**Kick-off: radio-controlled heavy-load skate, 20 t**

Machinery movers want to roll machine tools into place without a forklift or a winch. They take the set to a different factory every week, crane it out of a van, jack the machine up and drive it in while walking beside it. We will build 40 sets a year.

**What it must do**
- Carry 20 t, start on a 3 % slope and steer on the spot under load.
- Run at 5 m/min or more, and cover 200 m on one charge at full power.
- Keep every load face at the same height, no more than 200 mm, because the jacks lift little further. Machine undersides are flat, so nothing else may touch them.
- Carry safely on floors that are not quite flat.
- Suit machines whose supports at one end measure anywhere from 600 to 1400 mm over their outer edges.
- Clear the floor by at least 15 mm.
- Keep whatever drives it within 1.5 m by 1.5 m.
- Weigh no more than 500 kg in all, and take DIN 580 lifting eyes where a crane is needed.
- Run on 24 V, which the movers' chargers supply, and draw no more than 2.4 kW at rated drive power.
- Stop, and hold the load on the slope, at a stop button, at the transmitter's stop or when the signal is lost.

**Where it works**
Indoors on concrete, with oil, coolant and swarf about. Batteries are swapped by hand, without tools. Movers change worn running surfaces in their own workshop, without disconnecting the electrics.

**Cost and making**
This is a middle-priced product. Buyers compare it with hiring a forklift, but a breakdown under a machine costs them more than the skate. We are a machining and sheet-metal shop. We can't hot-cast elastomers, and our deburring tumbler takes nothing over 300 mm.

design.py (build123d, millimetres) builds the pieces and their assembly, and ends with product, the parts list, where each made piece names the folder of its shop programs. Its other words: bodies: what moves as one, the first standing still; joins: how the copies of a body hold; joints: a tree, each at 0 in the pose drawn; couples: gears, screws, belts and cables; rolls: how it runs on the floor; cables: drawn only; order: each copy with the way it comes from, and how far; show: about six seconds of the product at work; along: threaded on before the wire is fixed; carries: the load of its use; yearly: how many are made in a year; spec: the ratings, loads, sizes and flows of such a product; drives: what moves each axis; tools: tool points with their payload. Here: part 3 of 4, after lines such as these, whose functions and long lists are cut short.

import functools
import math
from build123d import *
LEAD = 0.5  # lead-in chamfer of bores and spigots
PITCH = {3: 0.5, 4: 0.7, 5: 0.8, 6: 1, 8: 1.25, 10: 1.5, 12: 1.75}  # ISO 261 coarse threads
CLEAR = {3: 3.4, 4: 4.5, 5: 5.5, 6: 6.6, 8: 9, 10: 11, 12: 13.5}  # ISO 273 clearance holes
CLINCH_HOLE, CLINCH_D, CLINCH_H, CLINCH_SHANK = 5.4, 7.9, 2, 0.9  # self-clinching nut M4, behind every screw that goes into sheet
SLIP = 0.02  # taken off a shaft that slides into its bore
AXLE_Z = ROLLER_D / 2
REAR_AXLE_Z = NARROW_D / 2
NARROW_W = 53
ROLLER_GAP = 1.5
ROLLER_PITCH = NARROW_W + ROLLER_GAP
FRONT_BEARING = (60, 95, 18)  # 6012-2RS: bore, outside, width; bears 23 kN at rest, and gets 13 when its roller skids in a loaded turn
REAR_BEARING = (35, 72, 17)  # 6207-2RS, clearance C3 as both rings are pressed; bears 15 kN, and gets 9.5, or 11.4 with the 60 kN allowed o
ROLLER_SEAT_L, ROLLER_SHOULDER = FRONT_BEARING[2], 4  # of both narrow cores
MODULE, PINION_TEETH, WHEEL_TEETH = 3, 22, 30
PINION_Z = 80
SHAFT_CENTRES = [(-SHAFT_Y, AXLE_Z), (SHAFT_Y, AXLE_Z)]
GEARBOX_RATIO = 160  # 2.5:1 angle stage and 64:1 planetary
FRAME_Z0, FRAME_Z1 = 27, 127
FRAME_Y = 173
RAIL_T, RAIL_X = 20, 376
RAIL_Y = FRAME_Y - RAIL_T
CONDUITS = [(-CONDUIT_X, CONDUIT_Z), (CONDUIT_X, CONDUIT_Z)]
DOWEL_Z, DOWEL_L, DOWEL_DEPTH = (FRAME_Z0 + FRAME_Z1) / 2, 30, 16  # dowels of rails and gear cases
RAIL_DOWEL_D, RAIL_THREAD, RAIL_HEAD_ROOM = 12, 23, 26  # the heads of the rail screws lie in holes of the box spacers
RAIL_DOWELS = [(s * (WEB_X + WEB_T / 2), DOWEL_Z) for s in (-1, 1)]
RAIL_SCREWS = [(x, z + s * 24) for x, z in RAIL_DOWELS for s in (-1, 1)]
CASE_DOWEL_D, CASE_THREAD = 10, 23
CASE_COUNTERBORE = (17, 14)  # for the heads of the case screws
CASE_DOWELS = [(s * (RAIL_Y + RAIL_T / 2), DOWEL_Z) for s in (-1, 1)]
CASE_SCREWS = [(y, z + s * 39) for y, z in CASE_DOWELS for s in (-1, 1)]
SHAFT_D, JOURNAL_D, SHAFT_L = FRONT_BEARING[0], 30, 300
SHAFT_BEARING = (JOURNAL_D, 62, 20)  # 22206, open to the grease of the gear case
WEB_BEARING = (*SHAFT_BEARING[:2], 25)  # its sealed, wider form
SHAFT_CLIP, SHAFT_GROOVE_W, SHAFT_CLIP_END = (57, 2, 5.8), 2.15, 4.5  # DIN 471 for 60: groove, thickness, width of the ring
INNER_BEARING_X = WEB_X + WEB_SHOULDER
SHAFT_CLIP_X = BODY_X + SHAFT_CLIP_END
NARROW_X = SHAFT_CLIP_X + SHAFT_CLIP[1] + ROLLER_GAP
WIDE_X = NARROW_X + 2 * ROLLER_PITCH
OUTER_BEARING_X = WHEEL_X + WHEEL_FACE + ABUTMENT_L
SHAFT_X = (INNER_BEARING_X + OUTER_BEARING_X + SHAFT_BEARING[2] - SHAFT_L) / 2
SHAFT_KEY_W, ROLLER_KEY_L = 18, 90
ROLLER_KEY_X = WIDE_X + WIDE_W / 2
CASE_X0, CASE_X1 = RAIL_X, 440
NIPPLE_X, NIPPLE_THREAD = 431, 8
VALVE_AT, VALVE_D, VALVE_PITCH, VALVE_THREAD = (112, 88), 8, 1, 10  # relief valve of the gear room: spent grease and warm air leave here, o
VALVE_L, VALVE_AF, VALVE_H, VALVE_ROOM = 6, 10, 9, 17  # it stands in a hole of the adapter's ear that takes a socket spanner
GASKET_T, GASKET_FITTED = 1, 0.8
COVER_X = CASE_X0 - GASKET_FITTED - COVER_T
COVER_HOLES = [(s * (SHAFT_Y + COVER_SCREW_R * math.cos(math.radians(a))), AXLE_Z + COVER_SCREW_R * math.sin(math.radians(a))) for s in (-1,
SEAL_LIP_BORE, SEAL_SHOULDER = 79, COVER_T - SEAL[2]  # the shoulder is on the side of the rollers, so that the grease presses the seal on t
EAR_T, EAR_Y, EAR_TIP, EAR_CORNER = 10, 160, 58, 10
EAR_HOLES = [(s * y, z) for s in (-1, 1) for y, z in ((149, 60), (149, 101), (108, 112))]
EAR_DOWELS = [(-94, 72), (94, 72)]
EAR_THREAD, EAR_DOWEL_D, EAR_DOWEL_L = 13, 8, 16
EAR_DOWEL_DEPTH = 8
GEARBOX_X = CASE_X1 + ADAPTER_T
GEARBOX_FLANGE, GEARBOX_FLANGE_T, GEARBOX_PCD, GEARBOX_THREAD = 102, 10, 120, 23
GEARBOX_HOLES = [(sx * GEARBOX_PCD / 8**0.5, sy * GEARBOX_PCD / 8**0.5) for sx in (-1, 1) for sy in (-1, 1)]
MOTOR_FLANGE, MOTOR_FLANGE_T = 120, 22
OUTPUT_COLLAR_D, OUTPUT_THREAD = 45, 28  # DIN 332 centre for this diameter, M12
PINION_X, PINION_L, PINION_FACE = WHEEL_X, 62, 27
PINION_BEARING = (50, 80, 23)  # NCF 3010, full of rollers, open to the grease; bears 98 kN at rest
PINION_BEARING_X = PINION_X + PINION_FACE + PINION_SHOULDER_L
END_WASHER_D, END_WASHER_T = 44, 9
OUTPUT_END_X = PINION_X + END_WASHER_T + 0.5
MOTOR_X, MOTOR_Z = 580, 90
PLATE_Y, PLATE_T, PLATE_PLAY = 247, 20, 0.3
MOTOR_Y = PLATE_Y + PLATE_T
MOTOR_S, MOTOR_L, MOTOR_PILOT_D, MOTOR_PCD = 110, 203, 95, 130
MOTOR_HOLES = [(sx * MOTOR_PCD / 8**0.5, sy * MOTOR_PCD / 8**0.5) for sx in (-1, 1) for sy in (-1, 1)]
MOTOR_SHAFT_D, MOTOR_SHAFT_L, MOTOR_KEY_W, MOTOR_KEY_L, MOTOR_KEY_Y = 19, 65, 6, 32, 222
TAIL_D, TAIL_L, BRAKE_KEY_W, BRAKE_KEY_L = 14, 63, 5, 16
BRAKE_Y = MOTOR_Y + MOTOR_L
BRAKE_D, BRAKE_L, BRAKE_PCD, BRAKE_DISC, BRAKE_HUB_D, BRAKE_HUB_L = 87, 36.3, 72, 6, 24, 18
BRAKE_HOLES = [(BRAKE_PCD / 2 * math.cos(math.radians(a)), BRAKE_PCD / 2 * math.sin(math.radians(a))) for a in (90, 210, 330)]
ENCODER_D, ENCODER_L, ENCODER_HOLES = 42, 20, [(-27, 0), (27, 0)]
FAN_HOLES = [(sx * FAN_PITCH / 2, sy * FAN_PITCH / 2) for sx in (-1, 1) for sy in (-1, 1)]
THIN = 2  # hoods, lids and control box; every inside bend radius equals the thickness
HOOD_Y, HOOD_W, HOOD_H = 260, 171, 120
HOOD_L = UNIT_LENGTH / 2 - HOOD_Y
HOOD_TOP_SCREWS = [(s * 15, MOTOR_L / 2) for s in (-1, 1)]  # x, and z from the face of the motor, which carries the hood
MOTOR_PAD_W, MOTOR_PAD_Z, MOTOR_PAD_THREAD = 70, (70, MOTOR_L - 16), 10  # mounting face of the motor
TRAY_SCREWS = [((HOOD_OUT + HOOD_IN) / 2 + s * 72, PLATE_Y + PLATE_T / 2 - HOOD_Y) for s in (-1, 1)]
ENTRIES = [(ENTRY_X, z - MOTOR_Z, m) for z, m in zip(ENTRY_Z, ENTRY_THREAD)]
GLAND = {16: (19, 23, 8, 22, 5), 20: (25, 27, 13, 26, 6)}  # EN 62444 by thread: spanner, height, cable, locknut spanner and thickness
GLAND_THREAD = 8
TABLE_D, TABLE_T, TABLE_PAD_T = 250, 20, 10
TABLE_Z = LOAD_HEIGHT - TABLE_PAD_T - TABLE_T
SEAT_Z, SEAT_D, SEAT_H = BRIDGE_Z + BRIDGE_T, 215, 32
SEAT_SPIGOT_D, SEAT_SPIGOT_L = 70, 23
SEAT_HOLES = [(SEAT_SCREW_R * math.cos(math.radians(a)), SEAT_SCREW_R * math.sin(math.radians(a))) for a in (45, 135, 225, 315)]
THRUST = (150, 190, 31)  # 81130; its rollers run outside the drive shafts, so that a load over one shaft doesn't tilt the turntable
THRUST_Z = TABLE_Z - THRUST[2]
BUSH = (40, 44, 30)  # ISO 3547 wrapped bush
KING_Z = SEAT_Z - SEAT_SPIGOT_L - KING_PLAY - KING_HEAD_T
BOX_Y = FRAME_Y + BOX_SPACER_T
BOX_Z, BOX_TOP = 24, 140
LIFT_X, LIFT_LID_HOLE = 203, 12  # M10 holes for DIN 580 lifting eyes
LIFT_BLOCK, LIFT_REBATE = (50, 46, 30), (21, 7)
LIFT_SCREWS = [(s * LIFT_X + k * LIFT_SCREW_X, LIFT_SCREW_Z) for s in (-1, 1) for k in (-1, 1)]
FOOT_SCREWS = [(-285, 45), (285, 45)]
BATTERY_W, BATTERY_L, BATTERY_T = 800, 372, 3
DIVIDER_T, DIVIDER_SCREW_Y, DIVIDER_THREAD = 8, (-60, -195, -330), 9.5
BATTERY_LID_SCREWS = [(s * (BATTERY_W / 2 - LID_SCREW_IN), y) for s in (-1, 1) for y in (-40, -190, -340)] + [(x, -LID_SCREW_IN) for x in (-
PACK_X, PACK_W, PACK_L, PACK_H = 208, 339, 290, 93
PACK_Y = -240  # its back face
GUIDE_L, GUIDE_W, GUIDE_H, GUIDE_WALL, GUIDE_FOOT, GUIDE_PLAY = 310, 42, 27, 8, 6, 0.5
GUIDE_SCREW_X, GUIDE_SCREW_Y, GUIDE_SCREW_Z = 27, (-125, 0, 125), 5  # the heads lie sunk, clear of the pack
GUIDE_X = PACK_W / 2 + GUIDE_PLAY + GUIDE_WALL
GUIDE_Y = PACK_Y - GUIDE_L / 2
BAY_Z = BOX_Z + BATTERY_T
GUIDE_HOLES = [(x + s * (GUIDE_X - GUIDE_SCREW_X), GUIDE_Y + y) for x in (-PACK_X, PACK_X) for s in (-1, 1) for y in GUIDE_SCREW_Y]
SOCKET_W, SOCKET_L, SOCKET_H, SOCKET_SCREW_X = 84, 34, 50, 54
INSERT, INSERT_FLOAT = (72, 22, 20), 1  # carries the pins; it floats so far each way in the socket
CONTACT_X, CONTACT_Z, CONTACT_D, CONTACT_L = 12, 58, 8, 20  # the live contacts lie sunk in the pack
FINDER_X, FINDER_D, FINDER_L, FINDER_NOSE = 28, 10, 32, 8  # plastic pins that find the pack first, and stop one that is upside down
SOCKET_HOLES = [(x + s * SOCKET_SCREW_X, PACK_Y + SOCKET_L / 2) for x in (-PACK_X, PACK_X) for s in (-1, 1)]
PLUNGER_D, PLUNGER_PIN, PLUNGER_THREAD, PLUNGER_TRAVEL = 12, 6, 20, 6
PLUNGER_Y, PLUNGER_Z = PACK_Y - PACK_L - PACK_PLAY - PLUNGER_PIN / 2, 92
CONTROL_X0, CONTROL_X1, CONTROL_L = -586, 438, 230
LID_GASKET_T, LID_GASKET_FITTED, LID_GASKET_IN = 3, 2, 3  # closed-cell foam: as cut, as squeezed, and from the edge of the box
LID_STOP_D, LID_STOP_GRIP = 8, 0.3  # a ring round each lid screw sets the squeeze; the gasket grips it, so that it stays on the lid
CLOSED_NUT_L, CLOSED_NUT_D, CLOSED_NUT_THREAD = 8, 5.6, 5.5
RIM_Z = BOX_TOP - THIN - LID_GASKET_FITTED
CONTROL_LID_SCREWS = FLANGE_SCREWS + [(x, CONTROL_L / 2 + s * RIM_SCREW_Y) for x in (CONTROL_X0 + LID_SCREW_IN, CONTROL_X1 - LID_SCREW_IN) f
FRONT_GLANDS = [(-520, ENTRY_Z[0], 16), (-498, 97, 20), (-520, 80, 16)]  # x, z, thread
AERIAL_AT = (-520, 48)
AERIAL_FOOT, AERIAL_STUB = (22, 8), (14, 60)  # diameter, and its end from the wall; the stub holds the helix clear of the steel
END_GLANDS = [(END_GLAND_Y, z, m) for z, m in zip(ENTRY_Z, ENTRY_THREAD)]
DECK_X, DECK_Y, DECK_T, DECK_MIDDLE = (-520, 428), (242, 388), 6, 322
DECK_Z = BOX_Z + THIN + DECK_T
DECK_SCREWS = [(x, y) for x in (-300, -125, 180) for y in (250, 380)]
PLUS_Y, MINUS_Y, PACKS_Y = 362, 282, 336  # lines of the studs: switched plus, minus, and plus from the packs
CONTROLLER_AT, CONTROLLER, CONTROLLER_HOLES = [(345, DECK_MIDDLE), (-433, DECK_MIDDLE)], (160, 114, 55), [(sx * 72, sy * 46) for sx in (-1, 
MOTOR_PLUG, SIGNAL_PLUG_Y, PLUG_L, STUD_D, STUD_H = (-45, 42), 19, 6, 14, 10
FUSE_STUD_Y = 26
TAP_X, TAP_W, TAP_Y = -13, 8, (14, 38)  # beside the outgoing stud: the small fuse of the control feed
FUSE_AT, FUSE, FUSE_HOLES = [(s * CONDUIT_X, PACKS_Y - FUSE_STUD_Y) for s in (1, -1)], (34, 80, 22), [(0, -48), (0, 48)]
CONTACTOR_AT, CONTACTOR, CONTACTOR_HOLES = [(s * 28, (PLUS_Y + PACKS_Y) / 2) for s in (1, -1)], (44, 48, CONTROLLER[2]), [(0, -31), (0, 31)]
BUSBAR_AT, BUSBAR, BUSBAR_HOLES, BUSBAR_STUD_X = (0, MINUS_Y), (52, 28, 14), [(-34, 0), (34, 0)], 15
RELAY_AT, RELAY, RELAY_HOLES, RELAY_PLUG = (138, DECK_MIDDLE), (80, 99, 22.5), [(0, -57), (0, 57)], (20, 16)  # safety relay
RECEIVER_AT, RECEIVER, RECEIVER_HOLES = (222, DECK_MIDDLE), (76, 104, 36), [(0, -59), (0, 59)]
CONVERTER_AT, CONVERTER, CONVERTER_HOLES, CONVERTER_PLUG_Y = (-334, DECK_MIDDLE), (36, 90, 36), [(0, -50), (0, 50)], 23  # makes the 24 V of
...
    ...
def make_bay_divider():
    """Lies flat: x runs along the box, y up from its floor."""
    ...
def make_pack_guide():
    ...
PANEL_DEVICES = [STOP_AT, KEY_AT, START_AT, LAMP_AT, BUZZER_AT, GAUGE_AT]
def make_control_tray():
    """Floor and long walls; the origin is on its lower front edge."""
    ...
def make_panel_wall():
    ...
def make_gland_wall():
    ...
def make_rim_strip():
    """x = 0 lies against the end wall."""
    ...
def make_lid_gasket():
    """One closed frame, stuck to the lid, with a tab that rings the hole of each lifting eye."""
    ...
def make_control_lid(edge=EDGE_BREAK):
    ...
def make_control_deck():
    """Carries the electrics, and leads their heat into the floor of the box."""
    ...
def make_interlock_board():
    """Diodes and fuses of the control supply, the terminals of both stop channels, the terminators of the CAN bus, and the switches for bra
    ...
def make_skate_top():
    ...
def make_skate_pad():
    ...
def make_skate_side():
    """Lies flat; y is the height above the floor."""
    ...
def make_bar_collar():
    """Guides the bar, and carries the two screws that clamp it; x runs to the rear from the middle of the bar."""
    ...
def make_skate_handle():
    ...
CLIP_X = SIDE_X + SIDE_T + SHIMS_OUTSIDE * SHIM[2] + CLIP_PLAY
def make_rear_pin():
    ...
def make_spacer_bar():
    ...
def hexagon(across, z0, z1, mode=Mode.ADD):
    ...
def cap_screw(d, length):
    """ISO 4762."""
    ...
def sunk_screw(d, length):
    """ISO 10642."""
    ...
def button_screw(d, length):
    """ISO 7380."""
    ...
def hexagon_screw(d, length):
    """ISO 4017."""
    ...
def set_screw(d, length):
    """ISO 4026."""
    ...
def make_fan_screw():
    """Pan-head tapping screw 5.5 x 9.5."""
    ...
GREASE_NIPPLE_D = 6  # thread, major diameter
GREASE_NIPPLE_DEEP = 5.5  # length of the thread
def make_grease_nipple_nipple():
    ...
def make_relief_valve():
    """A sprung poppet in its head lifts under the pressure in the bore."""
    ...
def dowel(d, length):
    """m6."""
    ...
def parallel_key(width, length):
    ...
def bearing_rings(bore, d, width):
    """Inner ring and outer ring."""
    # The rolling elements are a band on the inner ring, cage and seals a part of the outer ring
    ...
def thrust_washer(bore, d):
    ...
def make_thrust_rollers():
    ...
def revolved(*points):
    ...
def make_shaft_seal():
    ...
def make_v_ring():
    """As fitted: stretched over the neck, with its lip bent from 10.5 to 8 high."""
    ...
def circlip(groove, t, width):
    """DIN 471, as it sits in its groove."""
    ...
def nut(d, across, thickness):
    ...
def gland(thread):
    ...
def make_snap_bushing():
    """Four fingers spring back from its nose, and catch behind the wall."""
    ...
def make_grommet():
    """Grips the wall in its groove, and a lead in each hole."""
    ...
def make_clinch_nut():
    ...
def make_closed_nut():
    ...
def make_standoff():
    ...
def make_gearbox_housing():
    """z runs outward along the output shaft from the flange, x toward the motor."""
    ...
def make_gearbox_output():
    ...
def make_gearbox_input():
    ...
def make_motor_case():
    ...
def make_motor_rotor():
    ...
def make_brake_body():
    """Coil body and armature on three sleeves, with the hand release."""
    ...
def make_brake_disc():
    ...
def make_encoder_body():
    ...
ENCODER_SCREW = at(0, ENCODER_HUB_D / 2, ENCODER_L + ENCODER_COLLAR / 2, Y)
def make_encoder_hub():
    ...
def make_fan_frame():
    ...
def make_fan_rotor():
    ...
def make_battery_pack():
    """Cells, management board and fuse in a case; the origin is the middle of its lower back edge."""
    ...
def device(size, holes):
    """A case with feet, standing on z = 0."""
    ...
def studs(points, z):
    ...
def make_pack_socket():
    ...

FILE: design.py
def make_socket_insert():
    """z = 0 is the face that meets the pack."""
    with BuildPart() as insert:
        Box(*INSERT, align=(Align.CENTER, Align.CENTER, Align.MAX))
        with Locations((-CONTACT_X, 0), (CONTACT_X, 0)):
            disc(CONTACT_D, 0, CONTACT_L)
        with Locations((-FINDER_X, 0), (FINDER_X, 0)):
            add(revolved((0, 0), (FINDER_D / 2, 0), (FINDER_D / 2, FINDER_L - FINDER_NOSE), (FINDER_D / 5, FINDER_L), (0, FINDER_L)))
        chamfer(rims(insert, (CONTACT_D, CONTACT_L)), 1)
    return insert.part


def make_motor_controller():
    w, length, h = CONTROLLER
    with BuildPart() as controller:
        add(device((w - 32, length, h), CONTROLLER_HOLES))
        with Locations((-40, 0, h), (40, 0, h)):
            with GridLocations(8, 0, 5, 1):
                Box(4, length - 16, 10, mode=CUT)  # fins
        studs([(0, y - DECK_MIDDLE) for y in (PLUS_Y, MINUS_Y)], h)
        with Locations(at(MOTOR_PLUG[0], -length / 2, MOTOR_PLUG[1], NY)):
            disc(22, 0, PLUG_L)
        with Locations((0, -SIGNAL_PLUG_Y, h), (0, SIGNAL_PLUG_Y, h)):  # encoder and control
            disc(12, 0, PLUG_L)
    return controller.part


def make_fuse_holder():
    with BuildPart() as holder:
        add(device(FUSE, FUSE_HOLES))
        studs([(0, -FUSE_STUD_Y), (0, FUSE_STUD_Y)], FUSE[2])
        block(-8, 8, -20, 20, FUSE[2], FUSE[2] + 7)  # the fuse
        block(TAP_X - TAP_W / 2, TAP_X + TAP_W / 2, *TAP_Y, FUSE[2], FUSE[2] + STUD_H)
    return holder.part


def make_main_contactor():
    with BuildPart() as contactor:
        add(device(CONTACTOR, CONTACTOR_HOLES))
        studs([(0, s * (PLUS_Y - PACKS_Y) / 2) for s in (-1, 1)], CONTACTOR[2])
    return contactor.part


def make_minus_busbar():
    with BuildPart() as busbar:
        add(device(BUSBAR, BUSBAR_HOLES))
        studs([(-BUSBAR_STUD_X, 0), (BUSBAR_STUD_X, 0)], BUSBAR[2])
    return busbar.part


def make_safety_relay():
    with BuildPart() as relay:
        add(device(RELAY, RELAY_HOLES))
        with Locations(at(RELAY_PLUG[0], RELAY[1] / 2, RELAY_PLUG[1], Y)):
            disc(12, 0, PLUG_L)
    return relay.part


def make_radio_receiver():
    with BuildPart() as receiver:
        add(device(RECEIVER, RECEIVER_HOLES))
        with Locations(at(AERIAL_PLUG[0], -RECEIVER[1] / 2, AERIAL_PLUG[1], NY), (0, RECEIVER_PLUG_Y, RECEIVER[2])):
            disc(12, 0, PLUG_L)
    return receiver.part


def make_converter():
    with BuildPart() as converter:
        add(device(CONVERTER, CONVERTER_HOLES))
        with Locations((0, CONVERTER_PLUG_Y, CONVERTER[2])):
            disc(12, 0, PLUG_L)
    return converter.part


PANEL_DEPTH, STOP_DEPTH, STOP_TRAVEL, AERIAL_THREAD = 38, 47, 5, 10


def panel_device(d, height, edge, key=False):
    """A unit for a 22 mm hole; z = 0 is the face of the panel."""
    # The key turns and the start button presses in; each is drawn as one piece with its body
    with BuildPart() as unit:
        disc(d, 0, height)
        fillet(rims(unit, (d, height)), edge)
        disc(22, -PANEL_DEPTH, 0)
        disc(d - 2 * edge - 4, height - 1, height, CUT)
        if key:
            block(-1, 1, -4, 4, height - 1, height + 5)
            block(-1, 1, -10, 10, height + 5, height + 19)
    return unit.part


def make_aerial():
    with BuildPart() as aerial:
        disc(AERIAL_FOOT[0], 0, AERIAL_FOOT[1])
        disc(AERIAL_STUB[0], 0, AERIAL_STUB[1])
        fillet(rims(aerial, AERIAL_FOOT, AERIAL_STUB), 3)
        disc(16, -AERIAL_THREAD, 0)
    return aerial.part


def make_stop_body():
    with BuildPart() as body:
        disc(29.5, 0, 11)
        disc(22, -13, 0)
        disc(18.2, 6 - STOP_TRAVEL, 11, CUT)
    return body.part


def make_stop_head():
    with BuildPart() as head:
        disc(40, 17, 36)
        fillet(rims(head, (40, 36)), 9.5)
        fillet(rims(head, (40, 17)), 1.5)
        disc(18, 6, 17)
    return head.part


def make_stop_contacts():
    with BuildPart() as contacts:
        block(-15, 15, -15, 15, -19, -13)
        with Locations((-5, 0), (5, 0)):
            block(-5, 5, -19, 19, -STOP_DEPTH, -19)
    return contacts.part


def make_plunger_body():
    with BuildPart() as body:
        disc(PLUNGER_D, -PLUNGER_THREAD, 0)
        hexagon(14, 0, 7)
        disc(PLUNGER_PIN + 0.06, -PLUNGER_THREAD, 7, CUT)
        disc(9, -PLUNGER_THREAD + 4, -PLUNGER_THREAD + 7 + PLUNGER_TRAVEL, CUT)  # room of the spring
    return body.part


def make_plunger_pin():
    with BuildPart() as pin:
        disc(PLUNGER_PIN, -PLUNGER_THREAD - PLUNGER_TRAVEL, 8)
        disc(8.8, -PLUNGER_THREAD + 4, -PLUNGER_THREAD + 7)
        disc(10, 7.3, 33)
        chamfer(rims(pin, (10, 33), (PLUNGER_PIN, -PLUNGER_THREAD - PLUNGER_TRAVEL)), LEAD)
    return pin.part


# ---------------------------------------------------------------- where the copies stand
SIDES = [Location(), Location((0, 0, 0), (0, 0, 180))]  # the left drive is the right one turned half round
FLIP = Rot(180, 0, 0)


def both(places):
    return [side * place for side in SIDES for place in places]


def along(axes, *distances):
    return [axis * Pos(0, 0, z) for axis in axes for z in distances]


def around(frames, points, z, flip=False):
    return [frame * Pos(x, y, z) * (FLIP if flip else Location()) for frame in frames for x, y in points]


def wheel_turn(y):
    """Sets a gap of the wheel against a tooth of the pinion."""
    toward = math.degrees(math.atan2(AXLE_Z - PINION_Z, y))
    return (toward + 180 + toward * PINION_TEETH / WHEEL_TEETH - 180 / WHEEL_TEETH) % (360 / WHEEL_TEETH)


ENDS = both([at(0, 0, 0, X)])  # z runs outward along the drive, y up
FACES = both([at(0, 0, 0, NY)])  # z runs outward through the front and the rear rail
SHAFTS = both([at(0, y, z, X) * Rot(0, 0, wheel_turn(y)) for y, z in SHAFT_CENTRES])
OUTPUTS = both([at(0, 0, PINION_Z, X)])
MOTORS = both([at(MOTOR_X, 0, MOTOR_Z, Y, NX)])
HOODS = along(MOTORS, HOOD_Y)
FANS = [hood * Pos(0, 0, HOOD_L - THIN) * FLIP for hood in HOODS]
FRONT_ROLLERS = along(SHAFTS, NARROW_X, NARROW_X + ROLLER_PITCH)
SKATES = [Pos(s * SKATE_X, REAR_Y, 0) for s in (1, -1)]
SKATE_SIDES = [skate * side for skate in SKATES for side in ENDS]
REAR_PINS = [skate * at(0, s * REAR_AXLE_Y, REAR_AXLE_Z, X) for skate in SKATES for s in (-1, 1)]
PIN_ENDS = [pin * end for pin in REAR_PINS for end in (Location(), FLIP)]  # z runs outward
REAR_ROLLERS = along(REAR_PINS, *[k * REAR_PITCH + REAR_GAP / 2 for k in range(-2, 2)])
SHIM_X = [2 * REAR_PITCH, *[SIDE_X + SIDE_T + k * SHIM[2] for k in range(SHIMS_OUTSIDE)]]
COLLARS = [skate * at(s * COLLAR_X, 0, BAR_Z, (s, 0, 0)) for skate in SKATES for s in (1, -1)]  # x runs to the rear on both sides
WEB_BEARINGS, CASE_BEARINGS = along(SHAFTS, INNER_BEARING_X), along(SHAFTS, OUTER_BEARING_X)
FRONT_BEARINGS = along(FRONT_ROLLERS, 0, NARROW_W - ROLLER_SEAT_L)
REAR_BEARINGS = along(REAR_ROLLERS, ROLLER_SEAT_L - REAR_BEARING[2], NARROW_W - ROLLER_SEAT_L)
REAR_BUSHES = [roller * end for roller in REAR_ROLLERS for end in (Pos(0, 0, -REAR_GAP / 2), Pos(0, 0, NARROW_W + REAR_GAP / 2) * FLIP)]
WALL_Y = [BOX_Y + BATTERY_T, BOX_Y + THIN]  # inside of the battery box and of the control box
LID_Z = BOX_TOP - THIN
BATTERY, CONTROL = Pos(0, -BOX_Y, 0), Pos(0, BOX_Y, 0)
PLUNGERS = [at(s * BATTERY_W / 2, PLUNGER_Y, PLUNGER_Z, (s, 0, 0)) for s in (1, -1)]

WALL_GLANDS = {thread: [at(CONTROL_X1, y, z, X) for y, z, m in END_GLANDS if m == thread] + [at(x, BOX_Y, z, NY) for x, z, m in FRONT_GLANDS if m == thread] for thread in GLAND}
PLATE_GLANDS = {thread: around(MOTORS, [(x, y) for x, y, m in ENTRIES if m == thread], MOTOR_Y) for thread in GLAND}
AERIAL = at(AERIAL_AT[0], BOX_Y, AERIAL_AT[1], NY)
PANEL = [at(CONTROL_X0, y, z, NX) for y, z in PANEL_DEVICES]
SMALL_SCREWS = {  # ISO 7380 M4 x 8
    "motor tray": [hood * at(x, -HOOD_H / 2, z, NY) for hood in HOODS for x, z in TRAY_SCREWS],
    "hood": [hood * place for hood in HOODS for place in HOOD_SCREWS],
    "device": [Pos(x, y, DECK_Z + DEVICE_FOOT) for x, y in DEVICE_HOLES],
    "battery lid": [BATTERY * Pos(x, y, BOX_TOP) for x, y in BATTERY_LID_SCREWS + [(0, y) for y in DIVIDER_SCREW_Y]],
}
LONG_SMALL_SCREWS = {  # ISO 7380 M4 x 10
    "divider": [BATTERY * at(0, y, BOX_Z, NZ) for y in DIVIDER_SCREW_Y],
    "deck": [Pos(x, y, DECK_Z) for x, y in DECK_SCREWS],
    "socket": [Pos(x, y, BAY_Z + DEVICE_FOOT) for x, y in SOCKET_HOLES],
}
CLINCH_NUTS = {  # on the far face of each sheet
    "hood": [hood * place * Pos(0, 0, -2 * THIN) * FLIP for hood in HOODS for place in HOOD_SCREWS],
    "battery lid": [BATTERY * at(x, y, LID_Z - BATTERY_T, NZ) for x, y in BATTERY_LID_SCREWS],
    "bay": [at(x, y, BOX_Z, NZ) for x, y in GUIDE_HOLES + SOCKET_HOLES],
    "deck": [at(x, y, BOX_Z, NZ) for x, y in DECK_SCREWS],
}
BUSHINGS = [[face * Pos(x, z, y) for x, z in CONDUITS] for face, y in zip(FACES, WALL_Y)]


def copies(part, places):
    return [place * part for place in places]


if __name__ == "__main__":
    web_inner, web_outer = bearing_rings(*WEB_BEARING)
    case_inner, case_outer = bearing_rings(*SHAFT_BEARING)
    pinion_inner, pinion_outer = bearing_rings(*PINION_BEARING)
    front_inner, front_outer = bearing_rings(*FRONT_BEARING)
    rear_inner, rear_outer = bearing_rings(*REAR_BEARING)
    assembly = Compound(children=[
        *copies(make_frame_rail(), along(FACES, RAIL_Y)),  # Frame rail
        Location((0, 0, 0)) * make_centre_block(),  # Centre block-1
        *copies(dowel(RAIL_DOWEL_D, DOWEL_L), around(FACES, RAIL_DOWELS[:1], RAIL_Y - DOWEL_DEPTH)),  # Rail dowel
        *copies(make_diamond_pin(), around(FACES, RAIL_DOWELS[1:], RAIL_Y - DOWEL_DEPTH)),  # Diamond pin
        *copies(hexagon_screw(12, 40), around(FACES, RAIL_SCREWS, FRAME_Y)),  # Rail screw
        *copies(make_cable_conduit(), [at(x, -CONDUIT_L / 2, z, Y) for x, z in CONDUITS]),  # Cable conduit
        Location((0, 0, SEAT_Z)) * make_turntable_seat(),  # Turntable seat-1
        *copies(cap_screw(10, 30), [Pos(x, y, THRUST_Z) for x, y in SEAT_HOLES]),  # Seat screw
        Location((0, 0, SEAT_Z - SEAT_SPIGOT_L)) * ring(*BUSH, LEAD),  # King pin bush-1
        Location((0, 0, THRUST_Z)) * thrust_washer(THRUST[0] + 2, THRUST[1]),  # Thrust bearing housing washer-1
        Location((0, 0, THRUST_Z + THRUST[2] / 2)) * make_thrust_rollers(),  # Thrust bearing rollers-1
        at(0, 0, TABLE_Z, NZ) * thrust_washer(THRUST[0], THRUST[1] - 0.2),  # Thrust bearing shaft washer-1
        Location((0, 0, SEAT_Z + SEAT_H)) * make_v_ring(),  # Turntable seal-1
        Location((0, 0, TABLE_Z)) * make_turntable_disc(),  # Turntable disc-1
        Location((0, 0, TABLE_Z + TABLE_T)) * make_turntable_pad(),  # Turntable pad-1
        Location((0, 0, KING_Z)) * make_king_pin(),  # King pin-1
        at(0, 0, KING_Z, NZ) * cap_screw(12, 90),  # King pin screw-1
        *copies(make_drive_shaft(), along(SHAFTS, SHAFT_X)),  # Drive shaft
        *copies(parallel_key(SHAFT_KEY_W, ROLLER_KEY_L), [s * key_place(SHAFT_D, SHAFT_KEY_W, ROLLER_KEY_X) for s in SHAFTS]),  # Roller key
        *copies(circlip(*SHAFT_CLIP), along(SHAFTS, SHAFT_CLIP_X)),  # Shaft circlip
        *copies(web_inner, WEB_BEARINGS),  # Web bearing inner ring
        *copies(web_outer, WEB_BEARINGS),  # Web bearing outer ring
        *copies(case_inner, CASE_BEARINGS),  # Case bearing inner ring
        *copies(case_outer, CASE_BEARINGS),  # Case bearing outer ring
        *copies(make_wide_core(), along(SHAFTS, WIDE_X)),  # Wide core
        *copies(make_wide_tread(), along(SHAFTS, WIDE_X)),  # Wide tread
        *copies(make_front_core(), FRONT_ROLLERS),  # Front core
        *copies(make_roller_core(), REAR_ROLLERS),  # Roller core
        *copies(make_roller_tread(), FRONT_ROLLERS + REAR_ROLLERS),  # Roller tread
        *copies(front_inner, FRONT_BEARINGS),  # Front bearing inner ring
        *copies(front_outer, FRONT_BEARINGS),  # Front bearing outer ring
        *copies(make_front_spacer(), along(FRONT_ROLLERS, ROLLER_SEAT_L)),  # Front spacer
        *copies(make_gap_ring(), along(SHAFTS, *[NARROW_X - ROLLER_GAP + k * ROLLER_PITCH for k in range(3)])),  # Gap ring
        *copies(make_gear_case(), along(ENDS, CASE_X0)),  # Gear case
        *copies(cap_screw(10, 70), around(ENDS, CASE_SCREWS, CASE_X1 - CASE_COUNTERBORE[1])),  # Case screw
        *copies(dowel(CASE_DOWEL_D, DOWEL_L), around(ENDS, CASE_DOWELS, RAIL_X - DOWEL_DEPTH)),  # Case dowel
        *copies(make_grease_nipple_nipple(), both([Pos(NIPPLE_X, y, FRAME_Z1) for y, _ in SHAFT_CENTRES])),  # Grease nipple
        *copies(make_relief_valve(), around(ENDS, [VALVE_AT], CASE_X1)),  # Relief valve
        *copies(make_cover_gasket(), along(ENDS, CASE_X0 - (GASKET_T + GASKET_FITTED) / 2)),  # Cover gasket
        *copies(make_gear_cover(), along(ENDS, COVER_X)),  # Gear cover
        *copies(make_shaft_seal(), along(SHAFTS, COVER_X + SEAL_SHOULDER)),  # Shaft seal
        *copies(sunk_screw(5, 20), around(ENDS, COVER_HOLES, COVER_X, True)),  # Cover screw
        *copies(make_adapter_plate(), along(OUTPUTS, CASE_X1)),  # Adapter plate
        *copies(dowel(EAR_DOWEL_D, EAR_DOWEL_L), around(ENDS, EAR_DOWELS, CASE_X1 - EAR_DOWEL_DEPTH + 1)),  # Adapter dowel
        *copies(cap_screw(8, 20), around(ENDS, EAR_HOLES, CASE_X1 + EAR_T)),  # Adapter screw
        *copies(make_gearbox_housing(), along(OUTPUTS, GEARBOX_X)),  # Gearbox housing
        *copies(make_gearbox_output(), along(OUTPUTS, GEARBOX_X)),  # Gearbox output
        *copies(make_gearbox_input(), MOTORS),  # Gearbox input
        *copies(cap_screw(10, 30), around(OUTPUTS, GEARBOX_HOLES, GEARBOX_X + GEARBOX_FLANGE_T)),  # Gearbox screw
        *copies(make_pinion(), along(OUTPUTS, PINION_X)),  # Pinion
        *copies(pinion_inner, along(OUTPUTS, PINION_BEARING_X)),  # Pinion bearing inner ring
        *copies(pinion_outer, along(OUTPUTS, PINION_BEARING_X)),  # Pinion bearing outer ring
        *copies(make_end_washer(), around(OUTPUTS, [(0, 0)], PINION_X + END_WASHER_T, True)),  # End washer
        *copies(sunk_screw(12, 30), around(OUTPUTS, [(0, 0)], PINION_X, True)),  # Pinion screw
        *copies(make_motor_plate(), along(MOTORS, PLATE_Y)),  # Motor plate
        *copies(make_motor_case(), along(MOTORS, MOTOR_Y)),  # Motor case
        *copies(make_motor_rotor(), along(MOTORS, MOTOR_Y)),  # Motor rotor
        *copies(parallel_key(MOTOR_KEY_W, MOTOR_KEY_L), [m * key_place(MOTOR_SHAFT_D, MOTOR_KEY_W, MOTOR_KEY_Y) for m in MOTORS]),  # Motor key
        *copies(cap_screw(6, 55), around(MOTORS, MOTOR_HOLES, PLATE_Y - MOTOR_FLANGE_T, True)),  # Motor screw
        *copies(parallel_key(BRAKE_KEY_W, BRAKE_KEY_L), [m * key_place(TAIL_D, BRAKE_KEY_W, BRAKE_Y + BRAKE_HUB_L / 2) for m in MOTORS]),  # Brake key
        *copies(make_brake_body(), along(MOTORS, BRAKE_Y)),  # Brake body
        *copies(make_brake_disc(), along(MOTORS, BRAKE_Y)),  # Brake disc
        *copies(cap_screw(4, 45), around(MOTORS, BRAKE_HOLES, BRAKE_Y + BRAKE_L)),  # Brake screw
        *copies(make_encoder_body(), along(MOTORS, BRAKE_Y + BRAKE_L)),  # Encoder body
        *copies(make_encoder_hub(), along(MOTORS, BRAKE_Y + BRAKE_L)),  # Encoder hub
        *copies(set_screw(3, 4), [m * Pos(0, 0, BRAKE_Y + BRAKE_L) * ENCODER_SCREW for m in MOTORS]),  # Encoder set screw
        *copies(cap_screw(3, 6), around(MOTORS, ENCODER_HOLES, BRAKE_Y + BRAKE_L + 2) + [Pos(x, y, DECK_Z + STANDOFF_H + BOARD[2]) for x, y in STANDOFF_HOLES]),  # Small cap screw
        *copies(make_motor_tray(), HOODS),  # Motor tray
        *copies(make_motor_hood(), HOODS),  # Motor hood
        *copies(button_screw(5, 10), [hood * place for hood in HOODS for place in TOP_SCREWS]),  # Hood screw
        *copies(make_fan_frame(), FANS),  # Fan frame
        *copies(make_fan_rotor(), FANS),  # Fan rotor
        *copies(make_fan_screw(), around(HOODS, FAN_HOLES, HOOD_L)),  # Fan screw
        *copies(make_box_spacer(), along(FACES, FRAME_Y)),  # Box spacer
        BATTERY * Location((0, 0, BOX_Z)) * make_battery_tray(),  # Battery tray-1
        BATTERY * Location((0, 0, LID_Z)) * make_battery_lid(),  # Battery lid-1
        BATTERY * at(-DIVIDER_T / 2, 0, BAY_Z, X) * make_bay_divider(),  # Bay divider-1
        *copies(make_pack_guide(), [Pos(x, GUIDE_Y, BAY_Z) * side * Pos(-GUIDE_X, 0, 0) for x in (-PACK_X, PACK_X) for side in SIDES]),  # Pack guide
        *copies(sunk_screw(4, 10), [Pos(x, y, BAY_Z + GUIDE_SCREW_Z) for x, y in GUIDE_HOLES]),  # Guide screw
        *copies(make_pack_socket(), [Pos(s * PACK_X, PACK_Y + SOCKET_L / 2, BAY_Z) for s in (1, -1)]),  # Pack socket
        *copies(make_socket_insert(), [at(s * PACK_X, PACK_Y, CONTACT_Z, NY) for s in (1, -1)]),  # Socket insert
        *copies(make_battery_pack(), [Pos(s * PACK_X, PACK_Y, BAY_Z + GUIDE_FOOT) for s in (1, -1)]),  # Battery pack
        *copies(make_plunger_body(), PLUNGERS),  # Plunger body
        *copies(make_plunger_pin(), PLUNGERS),  # Plunger pin
        *copies(nut(PLUNGER_D, 17, 6), along(PLUNGERS, -BATTERY_T - 6)),  # Plunger nut
        *copies(make_lifting_block(), [turn * Pos(s * LIFT_X, y, LID_Z) for turn, y in zip(SIDES[::-1], WALL_Y) for s in (-1, 1)]),  # Lifting block
        *copies(cap_screw(8, 70), [face * Pos(x, z, y + LIFT_BLOCK[1]) for face, y in zip(FACES, WALL_Y) for x, z in LIFT_SCREWS]),  # Lifting block screw
        *copies(cap_screw(8, 25), [face * Pos(x, z, y) for face, y in zip(FACES, WALL_Y) for x, z in FOOT_SCREWS]),  # Box screw
        *copies(make_snap_bushing(), BUSHINGS[0]),  # Battery bushing
        *copies(make_grommet(), BUSHINGS[1]),  # Control bushing
        CONTROL * Location((0, 0, BOX_Z)) * make_control_tray(),  # Control tray-1
        CONTROL * at(CONTROL_X0, 0, BOX_Z, X) * make_panel_wall(),  # Panel wall-1
        CONTROL * at(CONTROL_X1 - THIN, 0, BOX_Z, X) * make_gland_wall(),  # Gland wall-1
        *copies(make_rim_strip(), [CONTROL * Pos(x, CONTROL_L / 2, RIM_Z - THIN) * side for x, side in zip((CONTROL_X0 + THIN, CONTROL_X1 - THIN), SIDES)]),  # Rim strip
        *copies(make_closed_nut(), around([CONTROL], CONTROL_LID_SCREWS, RIM_Z - THIN, True)),  # Closed nut
        CONTROL * Location((0, 0, LID_Z - LID_GASKET_T)) * make_lid_gasket(),  # Lid gasket-1
        *copies(ring(CLEAR[4], LID_STOP_D, LID_GASKET_FITTED, 0), around([CONTROL], CONTROL_LID_SCREWS, RIM_Z)),  # Lid stop
        *copies(button_screw(4, 10), around([CONTROL], CONTROL_LID_SCREWS, BOX_TOP)),  # Lid screw
        CONTROL * Location((0, 0, LID_Z)) * make_control_lid(),  # Control lid-1
        CONTROL * Location((0, 0, DECK_Z - DECK_T)) * make_control_deck(),  # Control deck-1
        *copies(make_motor_controller(), [Pos(x, y, DECK_Z) for x, y in CONTROLLER_AT]),  # Motor controller
        *copies(make_fuse_holder(), [Pos(x, y, DECK_Z) for x, y in FUSE_AT]),  # Fuse holder
        *copies(make_main_contactor(), [Pos(x, y, DECK_Z) for x, y in CONTACTOR_AT]),  # Main contactor
        Location((*BUSBAR_AT, DECK_Z)) * make_minus_busbar(),  # Minus busbar-1
        Location((*RELAY_AT, DECK_Z)) * make_safety_relay(),  # Safety relay-1
        Location((*RECEIVER_AT, DECK_Z)) * make_radio_receiver(),  # Radio receiver-1
        Location((*CONVERTER_AT, DECK_Z)) * make_converter(),  # Converter-1
        *copies(make_standoff(), [Pos(x, y, DECK_Z) for x, y in STANDOFF_HOLES]),  # Standoff
        Location((*BOARD_AT, DECK_Z + STANDOFF_H)) * make_interlock_board(),  # Interlock board-1
        *copies(gland(16), PLATE_GLANDS[16] + WALL_GLANDS[16]),  # Small gland
        *copies(gland(20), PLATE_GLANDS[20] + WALL_GLANDS[20]),  # Large gland
        *copies(nut(16, *GLAND[16][3:]), along(WALL_GLANDS[16] + [AERIAL], -THIN - GLAND[16][4])),  # Small gland nut
        *copies(nut(20, *GLAND[20][3:]), along(WALL_GLANDS[20], -THIN - GLAND[20][4])),  # Large gland nut
        AERIAL * make_aerial(),  # Aerial-1
        PANEL[0] * make_stop_body(),  # Emergency stop body-1
        PANEL[0] * make_stop_head(),  # Emergency stop head-1
        PANEL[0] * make_stop_contacts(),  # Emergency stop contacts-1
        PANEL[1] * panel_device(30, 9, 1.5, True),  # Key switch-1
        PANEL[2] * panel_device(30, 10, 1.5),  # Start button-1
        PANEL[3] * panel_device(29, 12, 4),  # Ready lamp-1
        PANEL[4] * panel_device(42, 14, 3),  # Reversing buzzer-1
        PANEL[5] * panel_device(36, 8, 1.5),  # Charge gauge-1
        *copies(ring(22, 29, 5), along(PANEL, -THIN - 5)),  # Panel nut
        *copies(button_screw(4, 8), sum(SMALL_SCREWS.values(), [])),  # Sheet screw
        *copies(button_screw(4, 10), sum(LONG_SMALL_SCREWS.values(), [])),  # Deck screw
        *copies(make_clinch_nut(), sum(CLINCH_NUTS.values(), [])),  # Clinch nut
        Location((0, REAR_Y, BAR_Z)) * make_spacer_bar(),  # Spacer bar-1
        *copies(make_skate_top(), along(SKATES, SKATE_TOP_Z)),  # Skate top
        *copies(make_skate_pad(), along(SKATES, SKATE_TOP_Z + SKATE_TOP_T)),  # Skate pad
        *copies(make_skate_side(), along(SKATE_SIDES, SIDE_X)),  # Skate side
        *copies(make_skate_handle(), [skate * side * Pos(0, SKATE_L / 2 + HANDLE_D / 2 * math.sin(math.radians(HANDLE_DROOP)), SKATE_TOP_Z + SKATE_TOP_T / 2) * Rot(-HANDLE_DROOP, 0, 0) for skate in SKATES for side in SIDES]),  # Skate handle
        *copies(make_bar_collar(), COLLARS),  # Bar collar
        *copies(sunk_screw(5, 20), around(COLLARS, COLLAR_HOLES, COLLAR_T)),  # Collar screw
        *copies(set_screw(CLAMP_D, CLAMP_L), [collar * at(BAR_W / 2 + CLAMP_L, z, COLLAR_T / 2, X) for collar in COLLARS for z in CLAMP_Z]),  # Clamp screw
        *copies(make_rear_pin(), REAR_PINS),  # Rear pin
        *copies(ring(SHIM[0] + 3 * SLIP, *SHIM[1:], 0), along(PIN_ENDS, *SHIM_X)),  # Shim
        *copies(circlip(*CLIP), along(REAR_PINS, CLIP_X, -CLIP_X - CLIP[1])),  # Circlip
        *copies(rear_inner, REAR_BEARINGS),  # Rear bearing inner ring
        *copies(rear_outer, REAR_BEARINGS),  # Rear bearing outer ring
        *copies(make_rear_bush(), REAR_BUSHES),  # Rear bush
    ])


# ---------------------------------------------------------------- the product
def batch(name, k=0, each=1, skip=0):
    """The names of the k-th batch of copies of a piece."""
    return [f"{name}-{skip + k * each + i + 1}" for i in range(each)]


def one(name, k=0):
    return f"{name}-{k + 1}"


def screws(table, name, use, k=0, parts=1):
    """The copies of a screw that serve one use, or the k-th part of them."""
    before = list(table)[: list(table).index(use)]
    return batch(name, k, len(table[use]) // parts, sum(len(table[u]) for u in before))


def made(material, finish, **more):
    return {"material": material, "finish": finish, **more}


def bought(name, material, finish, grams, *threads, **more):
    return {"bought": name, "material": material, "finish": finish, "grams": grams, **({"threads": list(threads)} if threads else {}), **more}


def thread(male, d, pitch, z0, z1, x=0, y=0):
    return {"male": male, "d": d, "pitch": pitch, "from": [x, y, z0], "to": [x, y, z1]}


S355, SHEET, ALUMINIUM, GEAR_STEEL, SHAFT_STEEL, TURNING_STEEL = "structural steel S355", "steel DC01", "aluminium 6061-T6", "case-hardening steel 16MnCr5", "alloy steel 42CrMo4", "free-cutting steel 11SMnPb30"
RED, GREY, PRIMER, BROWN, PAD = "#c8202a paint", "#b9bbbd paint", "#24211c paint", "#46330f rubber", "#20262f rubber"
BEARING_STEEL = "bearing steel 100Cr6"
GEARBOX = f"right-angle planetary gearbox {GEARBOX_RATIO}:1, 650 N m, 900 N m peak, 9 kN radial, splined output ISO 14 8 x 32 x 38, input 19"
MOTOR = "brushless DC motor 24 V 1000 W, 3000 rpm, 3.2 N m, with thermistor, two shaft ends"
BRAKE = "spring-applied brake 4 N m, 24 V 20 W, bore 14, with hand release and cover ring"
ENCODER = "hollow-shaft incremental encoder 1024 lines with commutation tracks, 5 V, bore 14"
FAN = "axial fan 92 x 92 x 25, 24 V 3 W"
THRUST_BEARING = "cylindrical roller thrust bearing 81130, 150 x 190 x 31"
SOCKET = "blind-mate battery connector, 2 poles, 24 V 120 A, with floating insert and guide pins"
PLUNGER = "stainless spring latch pin M12x1.5 with slim knob, pin 6, travel 6"
STOP = "latching emergency stop switch for a 22 mm hole, red mushroom head, 2 NC, 24 V 10 A"
PANEL_THREAD = thread(True, 22, 1.5, 0, -13)

MADE = {
    "Frame rail": made(S355, RED),
    "Centre block": made(S355, RED),
    "Cable conduit": made("mild steel S235", RED),
    "Turntable seat": made(S355, RED),
    "Turntable disc": made(S355, RED),
    "Turntable pad": made("rubber NBR", "#15181e rubber"),
    "King pin": made(SHAFT_STEEL, "blackened steel"),
    "Drive shaft": made(GEAR_STEEL, "ground steel"),
    "Wide core": made("steel C45", PRIMER),
    "Wide tread": made("TPU", BROWN),
    "Front core": made("steel C45", PRIMER),
    "Roller core": made("steel C45", PRIMER),
    "Roller tread": made("TPU", BROWN),
    "Front spacer": made(TURNING_STEEL, "blackened steel"),
    "Rear bush": made(TURNING_STEEL, "blackened steel"),
    "Gap ring": made(SHEET, "blackened steel"),
    "Pinion": made(GEAR_STEEL, "ground steel"),
    "End washer": made("steel C45", "blackened steel"),
    "Gear case": made(S355, RED),
    "Gear cover": made(S355, "blackened steel"),
    "Cover gasket": made("rubber NBR", "black rubber"),
    "Adapter plate": made(ALUMINIUM, "anodised aluminium"),
    "Motor plate": made(ALUMINIUM, "anodised aluminium"),
    "Motor tray": made(SHEET, GREY),
    "Motor hood": made(SHEET, GREY),
    "Box spacer": made(ALUMINIUM, "anodised aluminium"),
    "Lifting block": made(S355, "zinc steel"),
    "Battery tray": made(SHEET, GREY),
    "Battery lid": made(SHEET, GREY),
    "Bay divider": made(ALUMINIUM, GREY),
    "Pack guide": made("acetal (POM)", "#a9abad plastic"),
    "Control tray": made(SHEET, GREY),
    "Control lid": made(SHEET, GREY),
    "Control deck": made(ALUMINIUM, "aluminium"),
    "Interlock board": made("FR4", "green"),
    "Spacer bar": made(S355, "zinc steel"),
    "Skate top": made(S355, RED),
    "Skate pad": made("rubber NBR", PAD),
    "Skate side": made(S355, RED),
    "Skate handle": made("mild steel S235", RED),
    "Bar collar": made(S355, "zinc steel"),
    "Rear pin": made("alloy steel 34CrNiMo6", "blackened steel"),
    "Panel wall": made(SHEET, GREY),
    "Gland wall": made(SHEET, GREY),
    "Rim strip": made(SHEET, GREY),
    "Lid gasket": made("foam", "grey rubber"),  # closed-cell NBR, proof against oil
    "Diamond pin": made(SHAFT_STEEL, "ground steel"),
}
# Screws of frame, drives and turntable are set with medium threadlocker; those of gear cases, gearbox and adapter are of class 12.9, the others 8.8 or better.
BOUGHT = {
    "Rail screw": {"bought": "ISO4017 M12x40"},
    "Seat screw": {"bought": "ISO4762 M10x30"},
    "King pin screw": {"bought": "ISO4762 M12x90"},
    "Case screw": {"bought": "ISO4762 M10x70", "finish": RED},

    "Cover screw": {"bought": "ISO10642 M5x20", "finish": "blackened steel"},
    "Adapter screw": {"bought": "ISO4762 M8x20", "finish": "zinc steel"},
    "Gearbox screw": {"bought": "ISO4762 M10x30", "finish": "zinc steel"},
    "Pinion screw": {"bought": "ISO10642 M12x30"},
    "Motor screw": {"bought": "ISO4762 M6x55", "finish": "zinc steel"},
    "Brake screw": {"bought": "ISO4762 M4x45"},
    "Small cap screw": {"bought": "ISO4762 M3x6"},
    "Encoder set screw": {"bought": "ISO4026 M3x4"},
    "Fan screw": {"bought": "TAPPING 5.5x9.5"},
    "Guide screw": {"bought": "ISO10642 M4x10", "finish": "zinc steel"},
    "Lifting block screw": {"bought": "ISO4762 M8x70"},
    "Box screw": {"bought": "ISO4762 M8x25"},
    "Sheet screw": {"bought": "ISO7380 M4x8", "finish": "zinc steel"},
    "Deck screw": {"bought": "ISO7380 M4x10"},
    "Lid screw": {"bought": "ISO7380 M4x10", "finish": "zinc steel"},
    "Hood screw": {"bought": "ISO7380 M5x10", "finish": "zinc steel"},
    "Clinch nut": {"bought": "CLINCH M4", "finish": "zinc steel"},
    "Collar screw": {"bought": "ISO10642 M5x20", "finish": "zinc steel"},
    "Clamp screw": {"bought": "ISO4026 M8x12", "finish": "zinc steel"},
    "Rail dowel": {"bought": "ISO2338 12x30"},
    "Case dowel": bought("hardened dowel pin 10 m6 x 30, steel, ISO 8734", "hardened steel", "ground steel", 18),
    "Adapter dowel": {"bought": "ISO2338 8x16"},
    "Roller key": bought("parallel key DIN6885 A 18 x 11 x 90", "steel C45", "bright steel", 134),
    "Motor key": bought("parallel key DIN6885 A 6 x 6 x 32", "steel C45", "bright steel", 9),
    "Brake key": bought("parallel key DIN6885 A 5 x 5 x 16", "steel C45", "bright steel", 3),
    "Circlip": bought("shaft circlip DIN 471 30 x 1.5, groove 28.6 x 1.6", "spring steel", "zinc steel", 3.2, flexible=True),
    "Shaft circlip": bought("shaft circlip DIN 471 60 x 2, groove 57 x 2.15", "spring steel", "blackened steel", 13, flexible=True),
    "Grease nipple": bought("grease nipple M6, DIN 71412 A, straight", "zinc steel", "zinc steel", 3.1, thread(True, GREASE_NIPPLE_D, 1, -GREASE_NIPPLE_DEEP, 0)),
    "Relief valve": bought("grease relief valve M8 x 1, opens at 0.2 bar", "zinc steel", "zinc steel", 5, thread(True, VALVE_D, VALVE_PITCH, -VALVE_L, 0)),
    "Shim": bought("shim ring 30 x 42 x 1, steel, DIN 988", "steel strip, cold rolled", "bright steel", 5.3),
    "Closed nut": bought("closed-end self-clinching nut M4, 8 long", "zinc steel", "zinc steel", 1.2, thread(False, 4, PITCH[4], -CLINCH_SHANK, CLOSED_NUT_THREAD)),
    "Lid stop": bought("spacer ring 4.5 x 8 x 2", "aluminium", "aluminium", 0.2),
    "King pin bush": bought("wrapped composite bush 40 x 44 x 30", "steel strip with sintered bronze and PTFE lining", "bronze", 59),
    "Thrust bearing housing washer": bought(THRUST_BEARING, BEARING_STEEL, "ground steel", 740),
    "Thrust bearing rollers": bought(THRUST_BEARING, BEARING_STEEL, "bright steel", 600),
    "Thrust bearing shaft washer": bought(THRUST_BEARING, BEARING_STEEL, "ground steel", 790),
    "Turntable seal": bought("V-ring seal VL-200, nbr", "rubber", "black rubber", 25),
    "Shaft seal": bought("rotary shaft seal 70 x 85 x 7, type AS, nbr", "rubber", "black rubber", 40),
    **{f"{place} bearing {side} ring": bought(name, BEARING_STEEL, "ground steel", grams) for place, name, masses in (
        ("Web", "sealed spherical roller bearing BS2-2206-2RS, 30 x 62 x 25", (180, 160)),
        ("Case", "spherical roller bearing 22206, 30 x 62 x 20", (160, 130)),
        ("Pinion", "full-complement cylindrical roller bearing NCF 3010, 50 x 80 x 23, rib toward the teeth", (270, 160)),
        ("Front", "ball bearing 6012-2RS, 60 x 95 x 18", (210, 220)),
        ("Rear", "ball bearing 6207-2RS C3, 35 x 72 x 17", (140, 150))) for side, grams in zip(("inner", "outer"), masses)},
    "Gearbox housing": bought(GEARBOX, "aluminium and steel", "#c9cbce aluminium", 8500),
    "Gearbox output": bought(GEARBOX, SHAFT_STEEL, "ground steel", 2900, thread(False, 12, PITCH[12], OUTPUT_END_X - GEARBOX_X, OUTPUT_END_X - GEARBOX_X + OUTPUT_THREAD)),
    "Gearbox input": bought(GEARBOX, SHAFT_STEEL, "ground steel", 900),
    "Motor case": bought(MOTOR, "aluminium, steel and copper", "black paint", 5200, *[thread(False, 6, 1, 0, 16, x, y) for x, y in MOTOR_HOLES], *[thread(False, 4, 0.7, MOTOR_L, MOTOR_L - 12, x, y) for x, y in BRAKE_HOLES],
                         *[{"male": False, "d": 5, "pitch": PITCH[5], "from": [x, HOOD_H / 2 - THIN, z], "to": [x, HOOD_H / 2 - THIN - MOTOR_PAD_THREAD, z]} for x, z in HOOD_TOP_SCREWS]),
    "Motor rotor": bought(MOTOR, "steel with magnets", "ground steel", 2000),
    "Brake body": bought(BRAKE, "mild steel S235", "zinc steel", 900, *[thread(False, 3, 0.5, BRAKE_L, BRAKE_L - 7, x, y) for x, y in ENCODER_HOLES]),
    "Brake disc": bought(BRAKE, "steel hub, aluminium disc with linings", "black", 80),
    "Encoder body": bought(ENCODER, "aluminium", "black paint", 70),
    "Encoder hub": bought(ENCODER, "stainless steel 304", "bright steel", 30, {"male": False, "d": 3, "pitch": 0.5, "from": list(ENCODER_SCREW.position), "to": [0, TAIL_D / 2, ENCODER_SCREW.position.Z]}),
    "Fan frame": bought(FAN, "pbt, glass-filled", "black plastic", 50),
    "Fan rotor": bought(FAN, "pbt, glass-filled", "dark grey plastic", 34),
    "Battery pack": bought("lithium polymer battery pack 24 V 40 Ah, 7 cells in series, with protection board, thermistor, fuse, charge indicator, grips and recessed blind-mate contacts", "cells in an ABS V0 case", "#1b1d20 plastic", 9000),
    "Pack socket": bought(SOCKET, "pa6 and copper", "black plastic", 150),
    "Socket insert": bought(SOCKET, "pa6 and copper", "black plastic", 70),
    "Plunger body": bought(PLUNGER, "stainless steel 303", "bright steel", 16, thread(True, PLUNGER_D, 1.5, 0, -PLUNGER_THREAD)),
    "Plunger pin": bought(PLUNGER, "stainless steel 303", "bright steel", 22),
    "Plunger nut": bought("lock nut M12 x 1.5", "mild steel S235", "zinc steel", 7, thread(False, PLUNGER_D, 1.5, 0, 6)),
    "Battery bushing": bought("nylon snap bushing for a 25 mm hole, bore 19, 3 mm panel", "pa6", "black plastic", 2),
    "Control bushing": bought("sealing grommet for two 8 mm cables, 25 mm hole, 2 mm panel, nbr", "rubber", "black rubber", 4),
    "Motor controller": bought("brushless motor controller 24 V (18 to 36), 50 A, 100 A peak, CAN, encoder input, two safe-torque-off inputs, precharge and contactor driver", "aluminium", "anodised aluminium", 1100),
    "Fuse holder": bought("bolt-down fuse holder with fuse 32 V 100 A, and a tap with a 7.5 A blade fuse on its outgoing stud", "pa6 and copper", "black plastic", 120),
    "Converter": bought("potted DC/DC converter 24 V 5 A, input 18 to 36 V, current-limited, with plug", "aluminium", "anodised aluminium", 250),
    "Main contactor": bought("DC contactor 125 A, coil 24 V 8 W with suppressor, mirror contact", "pa6, steel and copper", "black plastic", 400),
    "Safety relay": bought("two-channel safety relay 24 V 3 W, 2 x 6 A, with edge-monitored start and contactor feedback", "pa6", "#d8a520 plastic", 200),
    "Minus busbar": bought("busbar terminal block 250 A, two studs", "pa6 and copper", "black plastic", 120),
    "Radio receiver": bought("radio remote control receiver 24 V 3 W, CAN, with two force-guided stop relays and a start relay", "pa6", "#d8a520 plastic", 320),
    "Standoff": bought("male-female hexagon standoff M3 x 10 + 5", "brass", "brass", 2, thread(True, 3, 0.5, 0, -5), thread(False, 3, 0.5, STANDOFF_H, STANDOFF_H - 6)),
    "Small gland": bought("black nylon dome gland M16 x 1.5 for cable to 8 mm", "pa6", "black plastic", 7, thread(True, 16, 1.5, 0, -GLAND_THREAD)),
    "Large gland": bought("black nylon dome gland M20 x 1.5 for cable to 13 mm", "pa6", "black plastic", 12, thread(True, 20, 1.5, 0, -GLAND_THREAD)),
    "Small gland nut": bought("lock nut M16 x 1.5", "pa6", "black plastic", 1.5, thread(False, 16, 1.5, 0, GLAND[16][4])),
    "Large gland nut": bought("lock nut M20 x 1.5", "pa6", "black plastic", 2, thread(False, 20, 1.5, 0, GLAND[20][4])),
    "Aerial": bought("panel stub aerial 433 MHz, helical, 60 long, M16 x 1.5", "pa6", "black plastic", 25, thread(True, 16, 1.5, 0, -AERIAL_THREAD)),
    "Emergency stop body": bought(STOP, "pa6", "red plastic", 14, PANEL_THREAD),
    "Emergency stop head": bought(STOP, "pa6", "red plastic", 14),
    "Emergency stop contacts": bought(STOP, "pa6", "grey plastic", 28),
    "Key switch": bought("panel key switch 22 mm, 1 NO, 24 V 10 A", "zinc alloy", "chrome", 58, PANEL_THREAD),
    "Start button": bought("panel push button 22 mm, 1 NO, 24 V 5 A", "pa6", "black plastic", 30, PANEL_THREAD),
    "Ready lamp": bought("signal lamp 22 mm, LED, 24 V 0.5 W", "pa6", "green plastic", 17, PANEL_THREAD),
    "Reversing buzzer": bought("panel buzzer 22 mm, 24 V 1 W, 95 dB", "pa6", "black plastic", 30, PANEL_THREAD),
    "Charge gauge": bought("charge indicator for two batteries, 22 mm, 24 V 0.5 W", "pa6", "black plastic", 25, PANEL_THREAD),
    "Panel nut": bought("panel ring nut M22 x 1.5", "pa6", "grey plastic", 3, thread(False, 22, 1.5, 0, 5)),
}

SIDE_NAMES = ["right", "left"]
SHAFT_NAMES = ["right drive", "right rear shaft", "left drive", "left front shaft"]
ROLLER_NAMES = [f"front roller {k + 1}" for k in range(len(FRONT_ROLLERS))] + [f"rear roller {k + 1}" for k in range(len(REAR_ROLLERS))]
N_FRONT = len(FRONT_ROLLERS)
SHAFT_RINGS = ["Web bearing inner ring", "Case bearing inner ring"]


def way(place, sign=1):
    """The z of a place, as a direction."""
    return [round(sign * v, 6) + 0 for v in Plane(place).z_dir]


def hinge(name, on, place):
    return {"name": name, "type": "hinge", "on": on, "moves": name, "at": list(place.position), "axis": [abs(v) for v in way(place)]}


def roller_bearings(k, side):
    return batch(f"Front bearing {side} ring", k, 2) if k < N_FRONT else batch(f"Rear bearing {side} ring", k - N_FRONT, 2)


def roller_core(k):
    return one("Front core", k) if k < N_FRONT else one("Roller core", k - N_FRONT)


def roller_spacers(k):
    return batch("Front spacer", k) if k < N_FRONT else batch("Rear bush", k - N_FRONT, 2)


def roller_insides(rollers):
    return [name for k in rollers for name in roller_bearings(k, "inner") + roller_spacers(k)]


def put(names, direction=Z, travel=60, **more):
    return {"put": [names] if isinstance(names, str) else list(names), "from": list(direction), "travel": travel, **more}


def led(names, *legs):
    """A way in of several straight legs, each a direction and a length, from the place outward."""
    return {"put": [names] if isinstance(names, str) else list(names), "path": [[v * length for v in direction] for direction, length in legs]}


def group(name, *steps):
    return {"group": name, "steps": list(steps)}


def opposite(direction):
    return [0 - v for v in direction]


def roller_steps(k):
    out = way((FRONT_ROLLERS + REAR_ROLLERS)[k])
    first, second = zip(roller_bearings(k, "inner"), roller_bearings(k, "outer"))
    inside = [put(first, opposite(out), 30), put(roller_spacers(k), out, 50), put(second, out, 30)]
    if k >= N_FRONT:  # each bearing is pressed on to its bush by the inner ring, and then into the core by the outer ring
        inside = []
        for bush, rings, end in zip(roller_spacers(k), (first, second), (opposite(out), out)):
            name = f"{bush.lower()} with bearing"
            inside += [group(name, put(bush), put(rings, opposite(end), 30)), put("@" + name, end, 35)]
    return group(ROLLER_NAMES[k], put(roller_core(k)), {"put": [one("Roller tread", k)], "in_place": "poured"}, *inside)


def radial(place):
    """The side of a shaft on which its keys lie."""
    return [round(v, 6) for v in Plane(place).x_dir]


def bearing(k, place):
    return [one(f"{place} bearing {side} ring", k) for side in ("inner", "outer")]


def drive_steps(s):
    """Gear case, shafts and rollers of one side are built together; standing on the rollers, which keep the shafts level, they slide into the frame."""
    out, shafts = way(ENDS[s]), (2 * s, 2 * s + 1)
    inward = opposite(out)
    steps = [put(one("Gear case", s)), put(batch("Grease nipple", s, 2), Z, 10), put(one("Relief valve", s), out, 10)]
    for k in shafts:
        steps += [group(f"shaft {k + 1}", put(one("Drive shaft", k)), put(bearing(k, "Case"), out, 30)), put(f"@shaft {k + 1}", inward, 60)]
    steps += [put(one("Cover gasket", s), inward, 270), group(f"cover {s + 1}", put(one("Gear cover", s)), put(batch("Shaft seal", s, 2), out, 20)),
              put(f"@cover {s + 1}", inward, 270), put(batch("Cover screw", s, len(COVER_HOLES)), inward, 30)]
    for k in shafts:
        first, second, third = batch("Gap ring", k, 3)
        steps += [put(one("Roller key", k), radial(SHAFTS[k]), 20),
                  group(f"wide roller {k + 1}", put(one("Wide core", k)), {"put": [one("Wide tread", k)], "in_place": "poured"}), put(f"@wide roller {k + 1}", inward, 250),
                  put(third, inward, 150), roller_steps(2 * k + 1), put("@" + ROLLER_NAMES[2 * k + 1], inward, 145),
                  put(second, inward, 95), roller_steps(2 * k), put("@" + ROLLER_NAMES[2 * k], inward, 90),
                  put(first, inward, 40), put(one("Shaft circlip", k), inward, 35), put(bearing(k, "Web"), inward, 35)]
    return [put(batch("Case dowel", s, 2), out, 25), group(f"{SIDE_NAMES[s]} rollers", *steps), put(f"@{SIDE_NAMES[s]} rollers", out, 320), put(batch("Case screw", s, len(CASE_SCREWS)), out, 90)]


def gearmotor_steps(s):
    out, back = way(ENDS[s]), way(MOTORS[s])
    inward, ahead, side = opposite(out), opposite(back), SIDE_NAMES[s]
    return [
        put(batch("Adapter dowel", s, 2), out, 20), put(one("Adapter plate", s), out, 30), put(batch("Adapter screw", s, len(EAR_HOLES)), out, 30),
        group(f"{side} gearbox", put([one(f"Gearbox {part}", s) for part in ("housing", "output", "input")]),
              group(f"{side} pinion", put(one("Pinion", s)), put(bearing(s, "Pinion"), out, 40)),
              put(f"@{side} pinion", inward, 70), put(one("End washer", s), inward, 20), put(one("Pinion screw", s), inward, 35)),
        put(f"@{side} gearbox", out, 110), *[led(batch("Gearbox screw", s, 4)[k::2], (out, 32), (aside, 80)) for k, aside in enumerate((NZ, Z))],
        group(f"{side} motor", put([one("Motor case", s), one("Motor rotor", s)]), put([one("Motor key", s), one("Brake key", s)], radial(MOTORS[s]), 12),
              put([one("Brake body", s), one("Brake disc", s)], back, 70), put(batch("Brake screw", s, 3), back, 50),
              put([one("Encoder body", s), one("Encoder hub", s)], back, 30), put(batch("Small cap screw", s, 2), back, 30), put(one("Encoder set screw", s), Z, 60)),
        group(f"{side} motor plate", put(one("Motor plate", s)), put([*batch("Small gland", s, 2), one("Large gland", s)], back, 20)),
        put(f"@{side} motor plate", back, 20), put(f"@{side} motor", back, 80), *[led(batch("Motor screw", s, 4)[k::2], (ahead, 60), (aside, 80)) for k, aside in enumerate((NZ, Z))],
        group(f"{side} motor tray", put(one("Motor tray", s)), *[led(screws(CLINCH_NUTS, "Clinch nut", "hood", 2 * s + k, 4), (across, 5), (Z, 30)) for k, across in enumerate((inward, out))]),
        put(f"@{side} motor tray", NZ, 25), put(screws(SMALL_SCREWS, "Sheet screw", "motor tray", s, 2), NZ, 12),
    ]
